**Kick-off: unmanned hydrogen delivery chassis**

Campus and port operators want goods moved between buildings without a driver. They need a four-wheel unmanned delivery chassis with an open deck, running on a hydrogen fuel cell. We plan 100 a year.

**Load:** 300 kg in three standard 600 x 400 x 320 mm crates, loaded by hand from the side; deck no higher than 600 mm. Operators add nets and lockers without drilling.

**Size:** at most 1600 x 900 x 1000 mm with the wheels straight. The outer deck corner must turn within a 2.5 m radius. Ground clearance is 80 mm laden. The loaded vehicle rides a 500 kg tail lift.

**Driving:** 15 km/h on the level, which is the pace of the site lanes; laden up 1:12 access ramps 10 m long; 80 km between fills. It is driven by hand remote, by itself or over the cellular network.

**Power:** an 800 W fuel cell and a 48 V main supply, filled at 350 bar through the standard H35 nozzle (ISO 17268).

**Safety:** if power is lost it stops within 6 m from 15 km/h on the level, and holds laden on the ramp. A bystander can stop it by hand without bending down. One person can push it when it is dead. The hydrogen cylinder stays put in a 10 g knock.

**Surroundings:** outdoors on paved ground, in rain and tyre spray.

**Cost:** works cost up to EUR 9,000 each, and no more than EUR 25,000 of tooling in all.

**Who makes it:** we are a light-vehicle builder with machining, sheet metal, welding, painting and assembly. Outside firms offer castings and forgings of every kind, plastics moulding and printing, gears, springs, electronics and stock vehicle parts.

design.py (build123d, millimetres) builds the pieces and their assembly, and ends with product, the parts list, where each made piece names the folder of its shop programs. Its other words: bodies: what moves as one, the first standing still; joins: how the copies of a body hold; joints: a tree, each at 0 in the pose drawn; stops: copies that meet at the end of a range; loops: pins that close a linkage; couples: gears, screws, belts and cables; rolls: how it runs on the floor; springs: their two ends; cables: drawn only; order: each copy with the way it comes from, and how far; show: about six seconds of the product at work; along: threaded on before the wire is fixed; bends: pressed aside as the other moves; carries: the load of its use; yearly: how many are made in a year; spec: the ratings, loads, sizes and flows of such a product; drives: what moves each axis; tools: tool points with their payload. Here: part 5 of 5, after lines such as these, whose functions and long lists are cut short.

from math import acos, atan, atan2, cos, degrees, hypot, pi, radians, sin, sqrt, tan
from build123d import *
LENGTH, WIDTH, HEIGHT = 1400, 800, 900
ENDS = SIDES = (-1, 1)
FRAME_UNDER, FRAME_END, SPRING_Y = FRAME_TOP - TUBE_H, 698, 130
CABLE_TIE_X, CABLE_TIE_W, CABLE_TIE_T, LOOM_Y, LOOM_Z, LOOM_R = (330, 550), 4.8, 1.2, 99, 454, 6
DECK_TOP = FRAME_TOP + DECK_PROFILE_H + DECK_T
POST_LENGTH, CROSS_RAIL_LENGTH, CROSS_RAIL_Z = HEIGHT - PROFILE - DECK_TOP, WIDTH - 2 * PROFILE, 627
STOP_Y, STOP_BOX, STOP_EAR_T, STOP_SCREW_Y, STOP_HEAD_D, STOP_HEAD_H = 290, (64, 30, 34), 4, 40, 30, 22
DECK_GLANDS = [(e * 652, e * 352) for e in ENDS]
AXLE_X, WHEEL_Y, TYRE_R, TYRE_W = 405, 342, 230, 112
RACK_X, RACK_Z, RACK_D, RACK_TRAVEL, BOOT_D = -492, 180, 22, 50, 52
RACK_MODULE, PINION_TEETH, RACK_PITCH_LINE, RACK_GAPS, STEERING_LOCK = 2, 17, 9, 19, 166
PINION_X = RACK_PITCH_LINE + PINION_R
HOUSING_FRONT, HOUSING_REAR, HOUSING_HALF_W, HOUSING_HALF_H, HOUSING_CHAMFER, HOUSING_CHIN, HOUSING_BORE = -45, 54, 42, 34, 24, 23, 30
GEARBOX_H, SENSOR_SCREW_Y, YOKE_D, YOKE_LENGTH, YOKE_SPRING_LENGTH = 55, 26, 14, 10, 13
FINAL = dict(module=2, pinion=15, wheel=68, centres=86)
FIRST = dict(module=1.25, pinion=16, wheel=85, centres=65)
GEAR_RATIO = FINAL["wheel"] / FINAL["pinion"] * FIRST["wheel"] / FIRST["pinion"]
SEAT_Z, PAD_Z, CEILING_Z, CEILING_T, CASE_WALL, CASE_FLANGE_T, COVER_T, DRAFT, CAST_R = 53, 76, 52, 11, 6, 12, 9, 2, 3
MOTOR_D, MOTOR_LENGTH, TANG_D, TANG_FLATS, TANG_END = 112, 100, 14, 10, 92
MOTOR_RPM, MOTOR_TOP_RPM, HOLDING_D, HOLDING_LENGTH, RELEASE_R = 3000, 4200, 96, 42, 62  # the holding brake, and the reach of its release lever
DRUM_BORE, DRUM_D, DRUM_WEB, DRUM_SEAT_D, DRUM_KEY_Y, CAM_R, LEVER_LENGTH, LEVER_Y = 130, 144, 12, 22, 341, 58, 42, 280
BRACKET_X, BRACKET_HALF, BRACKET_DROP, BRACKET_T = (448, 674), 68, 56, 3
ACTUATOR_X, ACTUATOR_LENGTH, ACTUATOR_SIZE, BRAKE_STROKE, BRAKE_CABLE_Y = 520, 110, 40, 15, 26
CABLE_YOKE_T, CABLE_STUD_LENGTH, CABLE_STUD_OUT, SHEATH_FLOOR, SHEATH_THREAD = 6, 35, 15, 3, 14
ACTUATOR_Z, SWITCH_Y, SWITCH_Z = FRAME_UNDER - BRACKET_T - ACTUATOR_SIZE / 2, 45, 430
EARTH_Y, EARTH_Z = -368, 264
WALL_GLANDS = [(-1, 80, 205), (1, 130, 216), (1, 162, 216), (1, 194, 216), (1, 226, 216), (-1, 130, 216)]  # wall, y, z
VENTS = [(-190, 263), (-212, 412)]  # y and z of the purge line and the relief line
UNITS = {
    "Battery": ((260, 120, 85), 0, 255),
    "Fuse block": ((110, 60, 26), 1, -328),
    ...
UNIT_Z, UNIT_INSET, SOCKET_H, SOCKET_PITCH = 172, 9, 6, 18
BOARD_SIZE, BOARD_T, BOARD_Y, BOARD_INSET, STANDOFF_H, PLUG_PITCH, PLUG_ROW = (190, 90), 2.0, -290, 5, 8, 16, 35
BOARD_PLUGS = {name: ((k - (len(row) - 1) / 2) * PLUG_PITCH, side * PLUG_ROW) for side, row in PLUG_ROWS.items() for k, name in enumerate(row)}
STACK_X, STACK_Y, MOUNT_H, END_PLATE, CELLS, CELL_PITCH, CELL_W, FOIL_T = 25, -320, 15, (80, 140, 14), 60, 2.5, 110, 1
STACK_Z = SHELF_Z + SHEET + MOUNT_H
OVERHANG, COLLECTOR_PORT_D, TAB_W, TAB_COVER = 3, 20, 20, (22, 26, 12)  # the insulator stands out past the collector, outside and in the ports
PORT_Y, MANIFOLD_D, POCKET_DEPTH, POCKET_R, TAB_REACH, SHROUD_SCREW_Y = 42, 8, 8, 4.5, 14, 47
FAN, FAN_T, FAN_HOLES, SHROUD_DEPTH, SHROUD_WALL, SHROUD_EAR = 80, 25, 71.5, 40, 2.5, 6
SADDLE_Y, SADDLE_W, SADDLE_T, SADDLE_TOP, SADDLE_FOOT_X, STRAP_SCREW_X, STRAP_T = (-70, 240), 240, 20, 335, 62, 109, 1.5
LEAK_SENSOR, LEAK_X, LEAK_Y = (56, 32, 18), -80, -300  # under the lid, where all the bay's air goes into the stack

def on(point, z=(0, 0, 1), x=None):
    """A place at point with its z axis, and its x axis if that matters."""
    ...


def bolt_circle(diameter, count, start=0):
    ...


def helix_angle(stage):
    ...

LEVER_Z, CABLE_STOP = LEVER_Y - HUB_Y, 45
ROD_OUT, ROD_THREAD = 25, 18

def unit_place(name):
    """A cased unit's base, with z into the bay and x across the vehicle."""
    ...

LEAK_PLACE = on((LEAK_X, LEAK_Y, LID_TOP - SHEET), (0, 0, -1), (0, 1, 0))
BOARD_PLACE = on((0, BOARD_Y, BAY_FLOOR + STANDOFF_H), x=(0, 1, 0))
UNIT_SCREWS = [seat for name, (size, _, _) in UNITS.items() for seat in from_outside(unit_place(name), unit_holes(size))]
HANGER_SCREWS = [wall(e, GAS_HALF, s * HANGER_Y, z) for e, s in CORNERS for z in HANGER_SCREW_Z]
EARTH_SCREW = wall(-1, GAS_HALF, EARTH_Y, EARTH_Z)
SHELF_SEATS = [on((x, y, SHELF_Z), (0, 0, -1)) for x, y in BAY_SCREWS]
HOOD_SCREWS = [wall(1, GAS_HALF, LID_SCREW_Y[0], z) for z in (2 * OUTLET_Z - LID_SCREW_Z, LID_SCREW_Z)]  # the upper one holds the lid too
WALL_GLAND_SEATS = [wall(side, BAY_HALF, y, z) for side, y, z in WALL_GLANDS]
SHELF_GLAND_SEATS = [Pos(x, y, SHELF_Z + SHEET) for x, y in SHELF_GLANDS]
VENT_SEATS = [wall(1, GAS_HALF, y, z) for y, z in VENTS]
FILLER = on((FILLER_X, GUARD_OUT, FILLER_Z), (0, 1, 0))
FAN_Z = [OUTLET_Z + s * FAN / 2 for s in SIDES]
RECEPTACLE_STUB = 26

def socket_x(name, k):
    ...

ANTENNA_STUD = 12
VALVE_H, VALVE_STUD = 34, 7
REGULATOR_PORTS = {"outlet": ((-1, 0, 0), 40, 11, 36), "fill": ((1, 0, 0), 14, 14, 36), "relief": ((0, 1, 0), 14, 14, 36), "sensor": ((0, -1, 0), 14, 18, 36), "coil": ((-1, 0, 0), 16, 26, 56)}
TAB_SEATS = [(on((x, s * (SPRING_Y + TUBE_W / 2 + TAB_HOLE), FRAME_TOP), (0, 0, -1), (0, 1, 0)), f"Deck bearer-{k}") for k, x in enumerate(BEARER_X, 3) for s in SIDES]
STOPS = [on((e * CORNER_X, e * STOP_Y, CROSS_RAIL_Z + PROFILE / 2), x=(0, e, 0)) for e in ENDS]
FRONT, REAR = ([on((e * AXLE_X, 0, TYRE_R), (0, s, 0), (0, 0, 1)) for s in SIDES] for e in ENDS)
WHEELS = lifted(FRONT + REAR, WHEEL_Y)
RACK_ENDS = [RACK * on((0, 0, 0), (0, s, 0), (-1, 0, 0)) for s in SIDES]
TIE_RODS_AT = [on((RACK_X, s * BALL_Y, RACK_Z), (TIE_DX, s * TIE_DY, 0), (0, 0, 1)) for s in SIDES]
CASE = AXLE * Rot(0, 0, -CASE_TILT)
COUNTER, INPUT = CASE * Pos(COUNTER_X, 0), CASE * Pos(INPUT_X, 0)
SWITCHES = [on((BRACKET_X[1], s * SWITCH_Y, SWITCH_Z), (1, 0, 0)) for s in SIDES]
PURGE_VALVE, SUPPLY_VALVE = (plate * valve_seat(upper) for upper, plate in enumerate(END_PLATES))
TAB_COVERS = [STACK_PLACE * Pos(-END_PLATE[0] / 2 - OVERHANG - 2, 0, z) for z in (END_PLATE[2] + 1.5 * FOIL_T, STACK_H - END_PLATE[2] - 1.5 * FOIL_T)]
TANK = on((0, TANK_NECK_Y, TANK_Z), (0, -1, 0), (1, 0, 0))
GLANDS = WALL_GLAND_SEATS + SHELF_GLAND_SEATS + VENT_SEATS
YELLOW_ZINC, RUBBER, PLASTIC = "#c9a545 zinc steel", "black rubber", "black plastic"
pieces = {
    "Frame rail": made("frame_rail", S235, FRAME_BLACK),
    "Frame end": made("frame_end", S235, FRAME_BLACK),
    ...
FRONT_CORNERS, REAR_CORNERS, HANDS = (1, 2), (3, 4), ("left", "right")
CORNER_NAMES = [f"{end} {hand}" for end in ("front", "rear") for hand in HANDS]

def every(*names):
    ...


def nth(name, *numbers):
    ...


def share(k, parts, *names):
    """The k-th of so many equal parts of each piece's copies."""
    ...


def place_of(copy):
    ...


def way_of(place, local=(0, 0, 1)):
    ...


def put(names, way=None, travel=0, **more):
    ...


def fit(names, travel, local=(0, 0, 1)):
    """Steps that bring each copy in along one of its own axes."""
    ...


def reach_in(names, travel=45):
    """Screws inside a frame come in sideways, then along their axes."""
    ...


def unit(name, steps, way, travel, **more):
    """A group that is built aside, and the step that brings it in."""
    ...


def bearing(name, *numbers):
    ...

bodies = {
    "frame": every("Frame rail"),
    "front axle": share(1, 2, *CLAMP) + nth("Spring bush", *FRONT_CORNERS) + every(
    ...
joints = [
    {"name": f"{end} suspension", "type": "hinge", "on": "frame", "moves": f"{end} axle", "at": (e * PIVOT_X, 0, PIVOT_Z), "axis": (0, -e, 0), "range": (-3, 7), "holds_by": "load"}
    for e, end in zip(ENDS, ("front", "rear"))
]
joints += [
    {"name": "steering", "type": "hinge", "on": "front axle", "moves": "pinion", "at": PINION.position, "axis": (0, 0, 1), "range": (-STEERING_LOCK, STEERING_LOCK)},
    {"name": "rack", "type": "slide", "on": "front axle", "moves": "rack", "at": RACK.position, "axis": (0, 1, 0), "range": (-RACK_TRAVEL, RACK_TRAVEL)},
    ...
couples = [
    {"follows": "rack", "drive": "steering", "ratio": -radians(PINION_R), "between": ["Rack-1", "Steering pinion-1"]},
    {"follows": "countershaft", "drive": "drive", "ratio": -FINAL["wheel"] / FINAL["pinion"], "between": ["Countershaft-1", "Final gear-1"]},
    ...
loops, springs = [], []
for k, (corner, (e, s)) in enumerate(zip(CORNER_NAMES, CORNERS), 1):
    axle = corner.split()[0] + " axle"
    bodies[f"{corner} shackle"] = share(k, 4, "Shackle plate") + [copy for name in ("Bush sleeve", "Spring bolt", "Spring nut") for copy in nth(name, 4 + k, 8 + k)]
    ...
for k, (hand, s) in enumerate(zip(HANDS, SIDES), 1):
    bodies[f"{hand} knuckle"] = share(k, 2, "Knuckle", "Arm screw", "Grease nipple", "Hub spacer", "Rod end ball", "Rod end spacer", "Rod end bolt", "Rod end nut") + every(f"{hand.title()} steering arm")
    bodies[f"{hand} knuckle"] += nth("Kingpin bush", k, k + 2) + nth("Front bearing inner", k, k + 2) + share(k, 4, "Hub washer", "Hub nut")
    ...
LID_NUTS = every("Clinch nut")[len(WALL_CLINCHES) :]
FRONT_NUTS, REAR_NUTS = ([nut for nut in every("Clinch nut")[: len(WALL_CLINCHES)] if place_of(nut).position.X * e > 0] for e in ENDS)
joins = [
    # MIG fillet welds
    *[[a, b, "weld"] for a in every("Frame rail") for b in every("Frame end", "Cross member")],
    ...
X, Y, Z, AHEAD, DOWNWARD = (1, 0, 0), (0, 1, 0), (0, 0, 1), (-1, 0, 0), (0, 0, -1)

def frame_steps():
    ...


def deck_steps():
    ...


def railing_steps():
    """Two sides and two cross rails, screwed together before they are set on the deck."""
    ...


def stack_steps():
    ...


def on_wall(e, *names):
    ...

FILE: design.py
def box_steps():
    walls, hangers = len(WALL_GLANDS), len(HANGER_SCREWS) + 1
    electrics = [put(every("Electrics bay")), *fit(every("Stand-off"), 10, DOWNWARD), put(every("Control board"), Z, 140), *fit(every("Board screw"), 8)]
    electrics += fit(every("Cable gland")[:walls], 15) + fit(every("Panel nut")[:walls], 12)
    electrics += [put(every(name), Z, 140) for name in UNITS if not UNITS[name][1] and name != "Battery"] + [put(every(name), Z, 140) for name in UNITS if UNITS[name][1]]
    electrics += [put(every("Battery"), Z, 140), *fit(every("Unit screw")[: len(UNIT_SCREWS)], 10)]
    glands, nuts = every("Cable gland")[walls : len(GLANDS)], every("Panel nut")[walls : len(GLANDS)]
    guard = [put(every("Dome guard")), *fit(every("Dome pad"), 10), *fit(every("Fill receptacle"), 30), *fit(every("Receptacle nut"), 25)]
    cylinder = [put(every("Neck plate")), *fit(every("Neck pad"), 10), put(every("Hydrogen cylinder"), Y, 40), *fit(every("Regulator"), 25)]
    steps = [put(every("Gas bay")), *fit(REAR_NUTS, 4), *fit(glands[:-1], 12), *fit(nuts[:-1], 10), *unit("guard", guard, AHEAD, 280)]
    steps += unit("stack", stack_steps(), Z, 260) + fit(every("Mount screw"), 10) + [put(every("Saddle"), Z, 260), *fit(every("Saddle screw")[:4], 16)]
    steps += unit("cylinder", cylinder, Z, 260) + fit(on_wall(1, "Plate screw"), 12) + fit(glands[-1:], 12) + fit(nuts[-1:], 10)
    for k in (1, 2):
        steps += unit(f"strap {k}", [put(nth("Strap", k)), put(nth("Strap liner", k), DOWNWARD, 110)], Z, 170)
    lid = [put(every("Bay lid")), *fit(LID_NUTS, 4), *fit(every("Leak sensor"), 20), *fit(every("Unit screw")[len(UNIT_SCREWS) :], 10)]
    steps += fit(every("Saddle screw")[4:], 16) + unit("lid", lid, None, 0, path=[(-8, 0, 0), (0, 0, 80)])
    steps += unit("inlet wall", [put(every("Inlet wall")), *fit(FRONT_NUTS, 4)], AHEAD, 60)
    steps += fit(on_wall(-1, "Plate screw") + every("Lid screw")[: -len(HOOD_SCREWS)], 12) + fit(every("Box hanger"), 20, X) + fit(every("Box screw")[:hangers], 10)
    return steps + unit("electrics", electrics, DOWNWARD, 30) + fit(every("Box screw")[-len(SHELF_SEATS) :], 10)


def spring_steps(corners):
    steps = []
    for k in corners:
        bushes = [step for n in (k, k + 4) for step in fit([f"Spring bush-{n}", f"Bush sleeve-{n}"], 55)]
        steps += unit(f"spring {k}", [put(nth("Leaf spring", k)), *bushes], Z, 60)
        steps += [put(share(k, 4, "U-bolt"), DOWNWARD, 110), put(nth("Spring plate", k), Z, 30), put(share(k, 4, "U-bolt nut"), Z, 20)]
    return steps


def rack_steps():
    steps = [put(every("Rack housing")), *fit(bearing("Lower pinion bearing", 1), 70), *fit(every("Rack sleeve"), 25), *fit(every("Rack bush"), 20), *fit(every("Rack"), 260)]
    steps += unit("pinion", [put(every("Steering pinion")), *fit(every("Sensor magnet"), 8), *fit(every("Pinion key"), 8, X)], Z, 75) + fit(bearing("Upper pinion bearing", 1), 55)
    for name, travel in (("Yoke pad", 40), ("Yoke spring", 30), ("Yoke plug", 15), ("Angle sensor", 15), ("Sensor screw", 12)):
        steps += fit(every(name), travel)
    steps += fit(every("Steering motor", "Steering motor output"), 40) + fit(every("Steering motor screw"), 70)
    for k in (1, 2):
        way = way_of(TIE_RODS_AT[k - 1])
        steps += [put(share(k, 2, "Joint socket", "Tie rod"), way_of(RACK_ENDS[k - 1]), 20)]
        steps += unit(f"boot {k}", [put(nth("Boot", k)), *fit(nth("Boot clamp", k), 12, DOWNWARD), *fit(nth("Boot clip", k), 12)], way, 190)
        steps += [put(nth("Jam nut", k), way, 30), put(share(k, 2, "Rod end", "Rod end ball"), way, 25)]
    return steps


def front_axle_steps():
    steps = [put(every("Front beam")), *fit(every("Kingpin fork"), 20, X), put(every("Rack bracket"), AHEAD, 40), put(nth("Spring seat", *FRONT_CORNERS), Z, 30)]
    for k, hand in enumerate(HANDS, 1):
        out = way_of(FRONT[k - 1])
        knuckle = [put(nth("Knuckle", k)), *fit(nth("Kingpin bush", k, k + 2), 20), put(every(f"{hand.title()} steering arm"), AHEAD, 20), *fit(share(k, 2, "Arm screw", "Grease nipple"), 27)]
        hub = [put(nth("Front hub", k)), *fit(bearing("Front bearing", k), 20), *fit(nth("Hub spacer", k), 50), *fit(bearing("Front bearing", k + 2), 20)]
        steps += unit(f"{hand} knuckle", knuckle, out, 60) + fit(nth("Kingpin", k), 110) + fit(nth("Kingpin nut", k), 20)
        steps += unit(f"{hand} hub", hub, out, 90) + fit(nth("Hub washer", k), 30) + fit(nth("Hub nut", k), 25)
    steps += unit("steering rack", rack_steps(), AHEAD, 80) + fit(every("Rack screw"), 18) + [put(every("Rod end spacer"), AHEAD, 30)]
    return steps + fit(every("Rod end bolt"), 55) + fit(every("Rod end nut"), 16) + spring_steps(FRONT_CORNERS)


def lead(stage, hand):
    """How far a helical pinion moves along its axis in one turn."""
    return hand * pi * stage["module"] * stage["pinion"] / sin(radians(helix_angle(stage)))


def rear_axle_steps():
    differential = [put(every("Carrier")), put(["Side gear-1"], Y, 60), put(every("Spider gear"), Y, 60), *fit(every("Cross pin"), 75), put(every("Circlip"), (0, -1, 0), 50), put(["Side gear-2"], Y, 30), put(every("Final gear"), Y, 20)]
    differential += fit(every("Carrier screw"), 22) + fit(bearing("Carrier bearing", 1, 2), 15)
    counter = [put(every("Countershaft")), *fit(every("Counter key"), 8, X), *fit(every("Counter gear"), 35), *fit(bearing("Gear bearing", 3), 12)]
    steps = [put(every("Gear cover")), put(bearing("Gear bearing", 1, 2), Y, 15), *unit("differential", differential, Y, 70)]
    steps += unit("countershaft", counter, Y, 45, lead=lead(FINAL, -1), at=COUNTER.position) + [put(every("Input shaft"), path=[(0, 12, 0), tuple(4 * v for v in way_of(CASE, X)), (0, 60, 0)], lead=lead(FIRST, 1), at=INPUT.position)]
    steps += fit(bearing("Gear bearing", 4), 45) + unit("gear case", [put(every("Gear case")), *fit(every("Case dowel"), 12)], Y, 100)
    steps += fit(every("Sealing washer"), 5) + fit(every("Case screw", "Oil plug", "Breather"), 22) + fit(every("Axle seal", "Input seal", "Sealing cap"), 30)
    for k, hand in enumerate(HANDS, 1):
        out, name = way_of(REAR[k - 1]), hand.title()
        tube = [put(nth("Tube flange", k)), *fit(nth("Axle tube", k), 15), *fit(nth("Axle end", k), 15), put(nth("Spring seat", k + 2), Z, 30)]
        steps += unit(f"{hand} axle tube", tube, out, 20) + fit(share(k, 2, "Tube screw"), 22)
        steps += unit(f"{hand} half shaft", [put(every(f"{name} half shaft")), *fit(bearing("Rear bearing", k), 105)], out, 310)
        steps += fit(every(f"{name} brake", f"{name} brake lever"), 120) + fit(share(k, 2, "Brake screw"), 30) + fit(nth("Drum spacer", k), 90) + fit(nth("Drum key", k), 8, X)
        steps += fit(nth("Brake drum", k), 85) + fit(nth("Hub washer", k + 2), 30) + fit(nth("Hub nut", k + 2), 25)
    return steps + fit(every("Drive motor", "Motor rotor"), 25) + fit(every("Motor screw"), 112) + spring_steps(REAR_CORNERS)


order = frame_steps() + unit("deck", deck_steps(), Z, 40) + fit(every("Deck screw")[: len(TAB_SEATS)], 12)
order += unit("railing", railing_steps(), Z, 40) + reach_in(every("Foot screw"))
order += unit("power box", box_steps(), DOWNWARD, 180) + fit(every("Deck screw")[len(TAB_SEATS) :], 12)
order += [put(every("Outlet hood"), X, 20), *fit(every("Lid screw")[-len(HOOD_SCREWS) :], 12)]
order += unit("front axle", front_axle_steps(), DOWNWARD, 120) + unit("rear axle", rear_axle_steps(), DOWNWARD, 120)
order += [put(every("Shackle plate")[0::2], (0, -1, 0), 20), put(every("Shackle plate")[1::2], Y, 20), *fit(every("Spring bolt"), 80), *fit(every("Spring nut"), 18)]
for k, cover in enumerate(every("Box cover", "Filler cover"), 1):
    inlet = fit(every("Inlet grille", "Filler plug"), 30) + fit(every("Air filter"), 15, DOWNWARD) if k == 2 else []
    order += unit(f"{HANDS[k - 1]} cover", [put([cover]), *fit(nth("Seal frame", k), 10), *fit(nth("Cover seal", k), 10), *inlet], way_of(place_of(cover)), 30)
order += fit(every("Box screw")[len(HANGER_SCREWS) + 1 : -len(SHELF_SEATS)], 10)
for k, corner in enumerate(CORNER_NAMES, 1):
    out = way_of(WHEELS[k - 1])
    wheel = [put(nth("Rim", k)), *fit(nth("Tyre valve", k), 35, DOWNWARD), put(nth("Tyre", k), out, 110), *fit(nth("Centre cap", k), 60, DOWNWARD)]
    order += unit(f"{corner} wheel", wheel, out, 100) + fit(share(k, 4, "Wheel bolt"), 60)


def node(point, way, body="frame"):
    return [body, tuple(round(v, 1) for v in point), tuple(way)]


def end_at(place, body="frame"):
    """A terminal, looking along the cable that leaves it."""
    return node(place.position, way_of(place), body)


def arriving(end):
    return [end[0], end[1], tuple(-v + 0.0 for v in end[2])]


def socket(name, k, across=0):
    return end_at(unit_place(name) * Pos(socket_x(name, k), across, UNITS[name][0][2] + SOCKET_H))


def plug(name, across=0):
    x, y = BOARD_PLUGS[name]
    return end_at(BOARD_PLACE * Pos(x, y + across, BOARD_T))


def lane(start, end, x, z, lead=30):
    """Along the electrics bay between two terminals, at that x and z."""
    y0, y1 = start[1][1], end[1][1]
    way = 1 if y1 > y0 else -1
    stations = [y0 + way * lead, y1 - way * lead] if abs(y1 - y0) > 3 * lead else [(y0 + y1) / 2]
    return [start, *[node((x, y, z), (0, way, 0)) for y in stations], arriving(end)]


def outward(start, gland, off=(0, 0), along=None):
    """From a terminal in the electrics bay out through a gland, straight or along the lane at that x and z."""
    inner = gland * Pos(*off, -10)
    return (lane(start, arriving(end_at(inner)), *along) if along else [start, end_at(inner)]) + [end_at(inner * Pos(0, 0, 36))]


def port(name):
    way, z, _, reach = REGULATOR_PORTS[name]
    return end_at(TANK * on((0, 0, z), way) * Pos(0, 0, reach))


def coil(valve, way):
    """Where a gas valve's lead leaves it."""
    return node((valve * Pos(0, 0, 20)).position + 13 * Vector(way), way)


def cable(d, through, finish=RUBBER):
    return {"d": d, "finish": finish, "through": through}


def brake_cable(s):
    """The wire from its stud to the brake's lever, and its sheath between the two stops."""
    level, y, start = TYRE_R + CAM_R + LEVER_LENGTH, s * (LEVER_Y + 2), lambda x, body="frame": node((x, s * BRAKE_CABLE_Y, ACTUATOR_Z), AHEAD, body)
    sheath = [
        start(BRACKET_X[0] - SHEATH_FLOOR), start(BRACKET_X[0] - 16), node((300, s * 120, 410), (-0.4, s, -0.3)), node((290, s * 240, 345), (0.3, s, -0.3), "rear axle"),
        node((AXLE_X - CABLE_STOP - 3, y, level), X, "rear axle")]
    wire = [start(ACTUATOR_X - ROD_OUT - CABLE_STUD_LENGTH + CABLE_STUD_OUT, "brake rod"), *sheath, node((AXLE_X - 6, y, level), X, f"{HANDS[s > 0]} brake lever")]
    return cable(2, wire, "steel"), cable(5, sheath)


def to_the_tail(off):
    """Up behind the box and through the ties along the right frame rail."""
    y, z = LOOM_Y + off[0], LOOM_Z + off[1]
    return [node((158, 65 + 2 * off[0], 300), Z), node((245, y - 5, z - 4), X), *[node((x, y, z), X) for x in CABLE_TIE_X]]


def to_the_button(e):
    """From the frame rail up through the deck to the stop button at that end."""
    out, (x, y) = (0, e, 0), DECK_GLANDS[e > 0]
    rise = [node((x, y, z), Z) for z in (DECK_TOP - 30, DECK_TOP + 10, CROSS_RAIL_Z)]
    return [node((e * 605, e * 150, 450), out), node((x, e * 315, 455), out), *rise, arriving(end_at(STOPS[e > 0] * on((STOP_BOX[0] / 2, 0, 22), X)))]


def antenna_lead(name, in_gland, along, in_loom, rise):
    """Coaxial cable from a unit's socket to the antenna's stud, round the back of the brake actuator."""
    turn = node((ACTUATOR_X + ACTUATOR_LENGTH + 8, SWITCH_Y / 2, SWITCH_Z + 14 + rise), (0.5, -1, -0.3))
    stud = node((BRACKET_X[1] - ANTENNA_STUD, 0, SWITCH_Z + rise), X)
    return cable(3, outward(socket(name, 1), HALL_GLAND, in_gland, along) + to_the_tail(in_loom) + [turn, stud])


POWER, HOSE, PIPE, LEFT = "orange rubber", "blue plastic", "stainless steel", (0, -1, 0)
FAN_X = STACK_X + END_PLATE[0] / 2 + SHROUD_DEPTH + FAN_T / 2
MOTOR_BOX = INPUT * on((MOTOR_D / 2 + 6, 0, PAD_Z + 17), X)
RELEASE = INPUT * on((-12, RELEASE_R - 6, PAD_Z + MOTOR_LENGTH + HOLDING_LENGTH - 14), AHEAD)
LUGS = [end_at(cover * on((-TAB_COVER[0] / 2, TAB_COVER[1] / 2, 0), Y)) for cover in TAB_COVERS]
PAIR, TRIO, LOOM = [(-2.4, 0), (2.4, 0)], bolt_circle(4.6, 3, 90), bolt_circle(7, 5, 90)  # in a gland's insert with two or three holes, and in a cable tie
STEERING_GLAND, TAIL_GLAND, KEY_GLAND, HALL_GLAND, MOTOR_GLAND, STOP_GLAND = WALL_GLAND_SEATS
STACK_GLAND, TANK_GLAND, FAN_GLAND, SENSOR_GLAND = SHELF_GLAND_SEATS
RELIEF_Y = LOOM_Y - 2 * SPRING_Y

# Supply rails
#   stack, 36 V 22 A        -> stack relay with its 30 A fuse -> boost converter -> 25 A fuse -> 48 V bus
#   48 V bus, battery 60 A  -> 60 A fuse -> contactor -> 40 A fuse -> drive controller (35 A peak), and 15 A fuse -> steering controller (12 A peak)
#   12 V 20 A               low-voltage converter, behind a 7.5 A fuse and enabled by the key switch -> control board: 15 A, and a fuse for each branch
#   stop rail, 12 V 4 A     through both stop buttons in series -> contactor, holding brake, tank valve, gas valve and stack relay: all drop together
#   5 V and 3.3 V           made on the control board, for the sensors, the receiver and its own controller
# Loads and inputs
#   drive motor, Hall sensors         drive controller, through the rear glands; the switch of the brake's hand release bars the drive
#   steering motor, angle sensor      steering controller, through the front gland
#   holding brake, contactor coil     control board outputs on the stop rail
#   tank and gas valve, stack relay   control board outputs on the stop rail; the relay closes after the first purge and opens before the gas is shut
#   purge valve, two fans             control board outputs, through the shelf
#   leak sensor, pressure, thermistor control board inputs, through the shelf
#   brake actuator, computer          12 V and CAN from the control board; both motor controllers, the boost converter and the battery are on the same bus
#   antenna at the tail               a coaxial lead each to the computer's modem and the radio receiver, through the Hall sensors' gland
# Gas: receptacle -> cylinder -> tank valve -> regulator -> gas valve -> stack -> purge valve -> the fans' exhaust; the relief line ends at the tail
# A cable holds all the cores of its load, the return among them; the stack's two are single, and the green one bonds the stack to the box
cables = [
    cable(10, lane(socket("Battery", 0), socket("Fuse block", 5), -4, 228, 46), POWER),
    cable(9, lane(socket("Fuse block", 4), socket("Contactor", 0), 4, 198, 44), POWER),
    cable(9, lane(socket("Fuse block", 3), socket("Drive controller", 0), -6, 208, 48), POWER),
    cable(6, lane(socket("Fuse block", 2), socket("Steering controller", 0), -8, 188, 36), POWER),
    cable(7, lane(socket("Boost converter", 1), socket("Fuse block", 1), 4, 186, 36), POWER),
    cable(4, lane(socket("Fuse block", 0), socket("Low-voltage converter", 0), -20, 190), POWER),
    cable(7, lane(socket("Stack relay", 1, -4), socket("Boost converter", 0), 6, 172), POWER),
    cable(6, lane(socket("Low-voltage converter", 1), plug("supply"), -16, 164)),
    cable(3.5, lane(plug("contactor"), socket("Contactor", 1), -10, 180)),
    cable(3.5, [plug("stack relay"), arriving(socket("Stack relay", 1, 4))]),
    cable(4, [plug("computer"), arriving(socket("Computer", 0))]),
    cable(3.5, lane(plug("drive"), socket("Drive controller", 1), 24, 160)),
    cable(3.5, lane(plug("steering"), socket("Steering controller", 1), -24, 158)),
    cable(3.5, lane(plug("converter"), socket("Boost converter", 2), 16, 158)),
    cable(3.5, lane(plug("battery"), socket("Battery", 1), 22, 228)),
    cable(3, [plug("receiver"), arriving(socket("Radio receiver", 0))]),
    # gas bay
    cable(4.5, outward(socket("Stack relay", 0, -4), STACK_GLAND, PAIR[1]) + [node((-42, -264, 290), (0.7, -1, 0)), arriving(LUGS[0])], POWER),
    cable(4.5, outward(socket("Stack relay", 0, 4), STACK_GLAND, PAIR[0]) + [node((-56, -262, 380), Z), arriving(LUGS[1])], POWER),
    cable(3.5, outward(plug("tank valve"), TANK_GLAND, TRIO[1]) + [node((-84, -240, 325), (0, 1, 0.7)), arriving(port("coil"))]),
    cable(3.5, outward(plug("pressure"), TANK_GLAND, TRIO[0]) + [node((-70, -250, 298), Y), node((-24, -212, 288), X), arriving(port("sensor"))]),
    cable(3.5, outward(plug("purge"), TANK_GLAND, TRIO[2]) + [node((-44, -254, 304), (0.7, 1, 0)), arriving(coil(PURGE_VALVE, AHEAD))]),
    *[cable(3.5, outward(plug(f"fan {k + 1}"), FAN_GLAND, TRIO[k]) + [node((-46, -275, 312 + 4 * k), (0.3, 1, 0)), *[node((x, -238, 296 + 4 * k), X) for x in (0, 85)], node((FAN_X, STACK_Y + FAN / 2 - 0.5, z), LEFT)])
      for k, z in enumerate(FAN_Z)],
    cable(3, outward(plug("thermistor"), FAN_GLAND, TRIO[2]) + [node((STACK_X - END_PLATE[0] / 2, STACK_Y + PORT_Y, 330), X)]),
    cable(3.5, outward(plug("gas valve"), SENSOR_GLAND, PAIR[1]) + [arriving(coil(SUPPLY_VALVE, DOWNWARD))]),
    cable(3.5, outward(plug("leak"), SENSOR_GLAND, PAIR[0]) + [arriving(end_at(LEAK_PLACE * Pos(0, 0, LEAK_SENSOR[2] + SOCKET_H)))]),
    cable(3, [end_at(EARTH_SCREW * on((0, 0, -8), DOWNWARD)), node((STACK_X - END_PLATE[0] / 2, EARTH_Y, STACK_Z + 7), X)], "green plastic"),
    cable(6, [port("outlet"), node((-100, -298, 388), (0, -1, 0.7)), arriving(end_at(SUPPLY_VALVE * Pos(0, 0, VALVE_H)))], HOSE),
    cable(6, [end_at(PURGE_VALVE * Pos(0, 0, VALVE_H)), node((55, *VENTS[0]), X), *[end_at(VENT_SEATS[0] * Pos(0, 0, z)) for z in (-12, 26)], node((186, -222, 260), LEFT), node((160, -262, 256), (-1, -1, -0.2))], HOSE),
    # The fill line and the relief line are bent stainless tube 6 x 1.5 with compression fittings
    cable(6, [end_at(FILLER * on((0, 0, -RECEPTACLE_STUB), DOWNWARD)), *[node((110, y, 274), LEFT) for y in (SADDLE_Y[1] + 20, -130)], arriving(port("fill"))], PIPE),
    cable(6, [port("relief"), node((32, *VENTS[1]), X), *[end_at(VENT_SEATS[1] * Pos(0, 0, z)) for z in (-12, 30)], *[node((x, RELIEF_Y, LOOM_Z), X) for x in CABLE_TIE_X],
              node((640, RELIEF_Y - 20, LOOM_Z), X), node((FRAME_END - 2, RELIEF_Y - 20, 420), (1, 0, -1))], PIPE),
    # front axle
    cable(6, outward(socket("Steering controller", 3), STEERING_GLAND, (-1.9, 0), (-6, 184)) + [node((-230, 50, 185), AHEAD), node((-350, 20, 290), (-1, 0, 0.8), "front axle"), node((-430, 0, 318), AHEAD, "front axle"), node((RACK_X + PINION_X, 0, RACK_Z + HOUSING_HALF_H + GEARBOX_H + 8), DOWNWARD, "front axle")]),
    cable(3.5, outward(socket("Steering controller", 2), STEERING_GLAND, (3.1, 0), (-4, 186)) + [node((-230, 70, 225), AHEAD), node((-380, 0, 142), AHEAD, "front axle"), node((RACK_X + PINION_X + 18, 0, RACK_Z - HOUSING_HALF_H - 7), AHEAD, "front axle")]),
    # rear axle and tail
    cable(9.5, outward(socket("Drive controller", 3), MOTOR_GLAND, along=(-6, 208, 50)) + [node((152, 150, 180), LEFT), arriving(end_at(MOTOR_BOX * Pos(0, 8, 0), "rear axle"))], POWER),
    cable(4.5, outward(socket("Drive controller", 2), HALL_GLAND, TRIO[2], (12, 206, 40)) + [node((155, 140, 232), LEFT), arriving(end_at(MOTOR_BOX * Pos(0, -8, 0), "rear axle"))]),
    cable(4, outward(plug("holding brake"), KEY_GLAND, PAIR[1], (-4, 233)) + [node((168, 205, 170), (0.3, 1, 0)), node((222, 252, 188), X, "rear axle"), arriving(end_at(INPUT * Pos(0, 0, PAD_Z + MOTOR_LENGTH + HOLDING_LENGTH), "rear axle"))]),
    cable(4, outward(socket("Low-voltage converter", 2), KEY_GLAND, PAIR[0], (-8, 220)) + to_the_tail(LOOM[0]) + [end_at(SWITCHES[1] * Pos(0, 0, -32))]),
    cable(5, outward(plug("actuator"), TAIL_GLAND, PAIR[1], (27, 192)) + to_the_tail(LOOM[2]) + [node((ACTUATOR_X + 85, ACTUATOR_SIZE / 2, ACTUATOR_Z), LEFT)]),
    cable(4, outward(plug("stop"), TAIL_GLAND, PAIR[0], (-12, 230)) + to_the_tail(LOOM[4]) + to_the_button(1)),
    # The front button's lead shares that plug, where one core of each is joined to the other's, and runs along the left frame rail
    cable(4, outward(plug("stop", 4), STOP_GLAND, along=(-30, 228)) + [
        node((-156, 30, 250), (0, -1, 0.3)), node((-158, -65, 300), Z), node((-245, 5 - LOOM_Y, LOOM_Z - 4), AHEAD), *[node((-x, -LOOM_Y, LOOM_Z), AHEAD) for x in CABLE_TIE_X],
        *to_the_button(-1)]),
    antenna_lead("Computer", TRIO[0], (-18, 222), LOOM[1], 2),
    antenna_lead("Radio receiver", TRIO[1], (-26, 214), LOOM[3], -2),
    # Pulled out, the knob at the tail lifts the holding brake, so that the dead vehicle can be pushed
    cable(5, [end_at(RELEASE, "rear axle"), node((440, 200, 315), (1, -0.2, 0.4)), node((545, 40, 385), (0.4, -1, 0.1)), end_at(SWITCHES[0] * Pos(0, 0, -32))]),
    *[part for s in SIDES for part in brake_cable(s)],
]

product = {
    "name": "Four-wheel unmanned hydrogen delivery chassis",
    "yearly": 100,
    "pieces": pieces,
    "bodies": bodies,
    "joins": joins,
    "joints": joints,
    "loops": loops,
    "couples": couples,
    "springs": springs,
    "bends": [[f"Bump stop-{k}", f"Spring plate-{k}"] for k in range(1, 5)],
    "stops": [{"joint": "rack", "at": s * RACK_TRAVEL, "between": [f"Joint socket-{k}", f"Rack bush-{k}"]} for k, s in ((1, 1), (2, -1))],
    "drives": [
        {"joint": "drive", "by": ["Drive motor-1", "Motor rotor-1"], "rated": 36, "peak": 108, "speed": round(MOTOR_TOP_RPM * 6 / GEAR_RATIO), "brake": True},
        {"joint": "steering", "by": ["Steering motor-1", "Steering motor output-1"], "rated": 25, "peak": 50, "speed": 300},
        {"joint": "brake", "by": ["Brake actuator-1", "Actuator rod-1"], "rated": 1000, "peak": 1000, "speed": 25},
    ],
    "rolls": {"along": (-1, 0, 0), "wheels": [["front left wheel", "Tyre-1"], ["front right wheel", "Tyre-2"], ["drive", "Tyre-3"], ["drive", "Tyre-4"]], "driven_by": "drive"},
    "tools": [{"on": "Deck sheet-1", "at": (0, 0, DECK_TOP), "payload_kg": 300}],
    "carries": [{"on": ["Deck sheet-1"], "newtons": 2950}],
    "cables": cables,
    "order": order,
    "show": [
        {"move": {"drive": 180}, "seconds": 1.5},
        {"move": {"steering": STEERING_LOCK}, "seconds": 0.8},
        {"move": {"steering": -STEERING_LOCK}, "seconds": 1.4},
        {"move": {"steering": 0}, "seconds": 0.8},
        {"move": {"drive": 360}, "seconds": 1.5},
        {"move": {"brake": BRAKE_STROKE}, "seconds": 0.7},
    ],
    "spec": {
        "size": [LENGTH, WIDTH, HEIGHT], "grams": 150000, "volts": 48, "watts": 800,
        "loads": [{"joint": "steering", "newton_metres": 50}, {"joint": "drive", "newton_metres": 108}],
        "flows": [{"of": "hydrogen", "bar": 0.5, "in": (SUPPLY_VALVE * Pos(0, 0, VALVE_H - 2)).position, "out": (PURGE_VALVE * Pos(0, 0, VALVE_H - 2)).position}],
    },
}
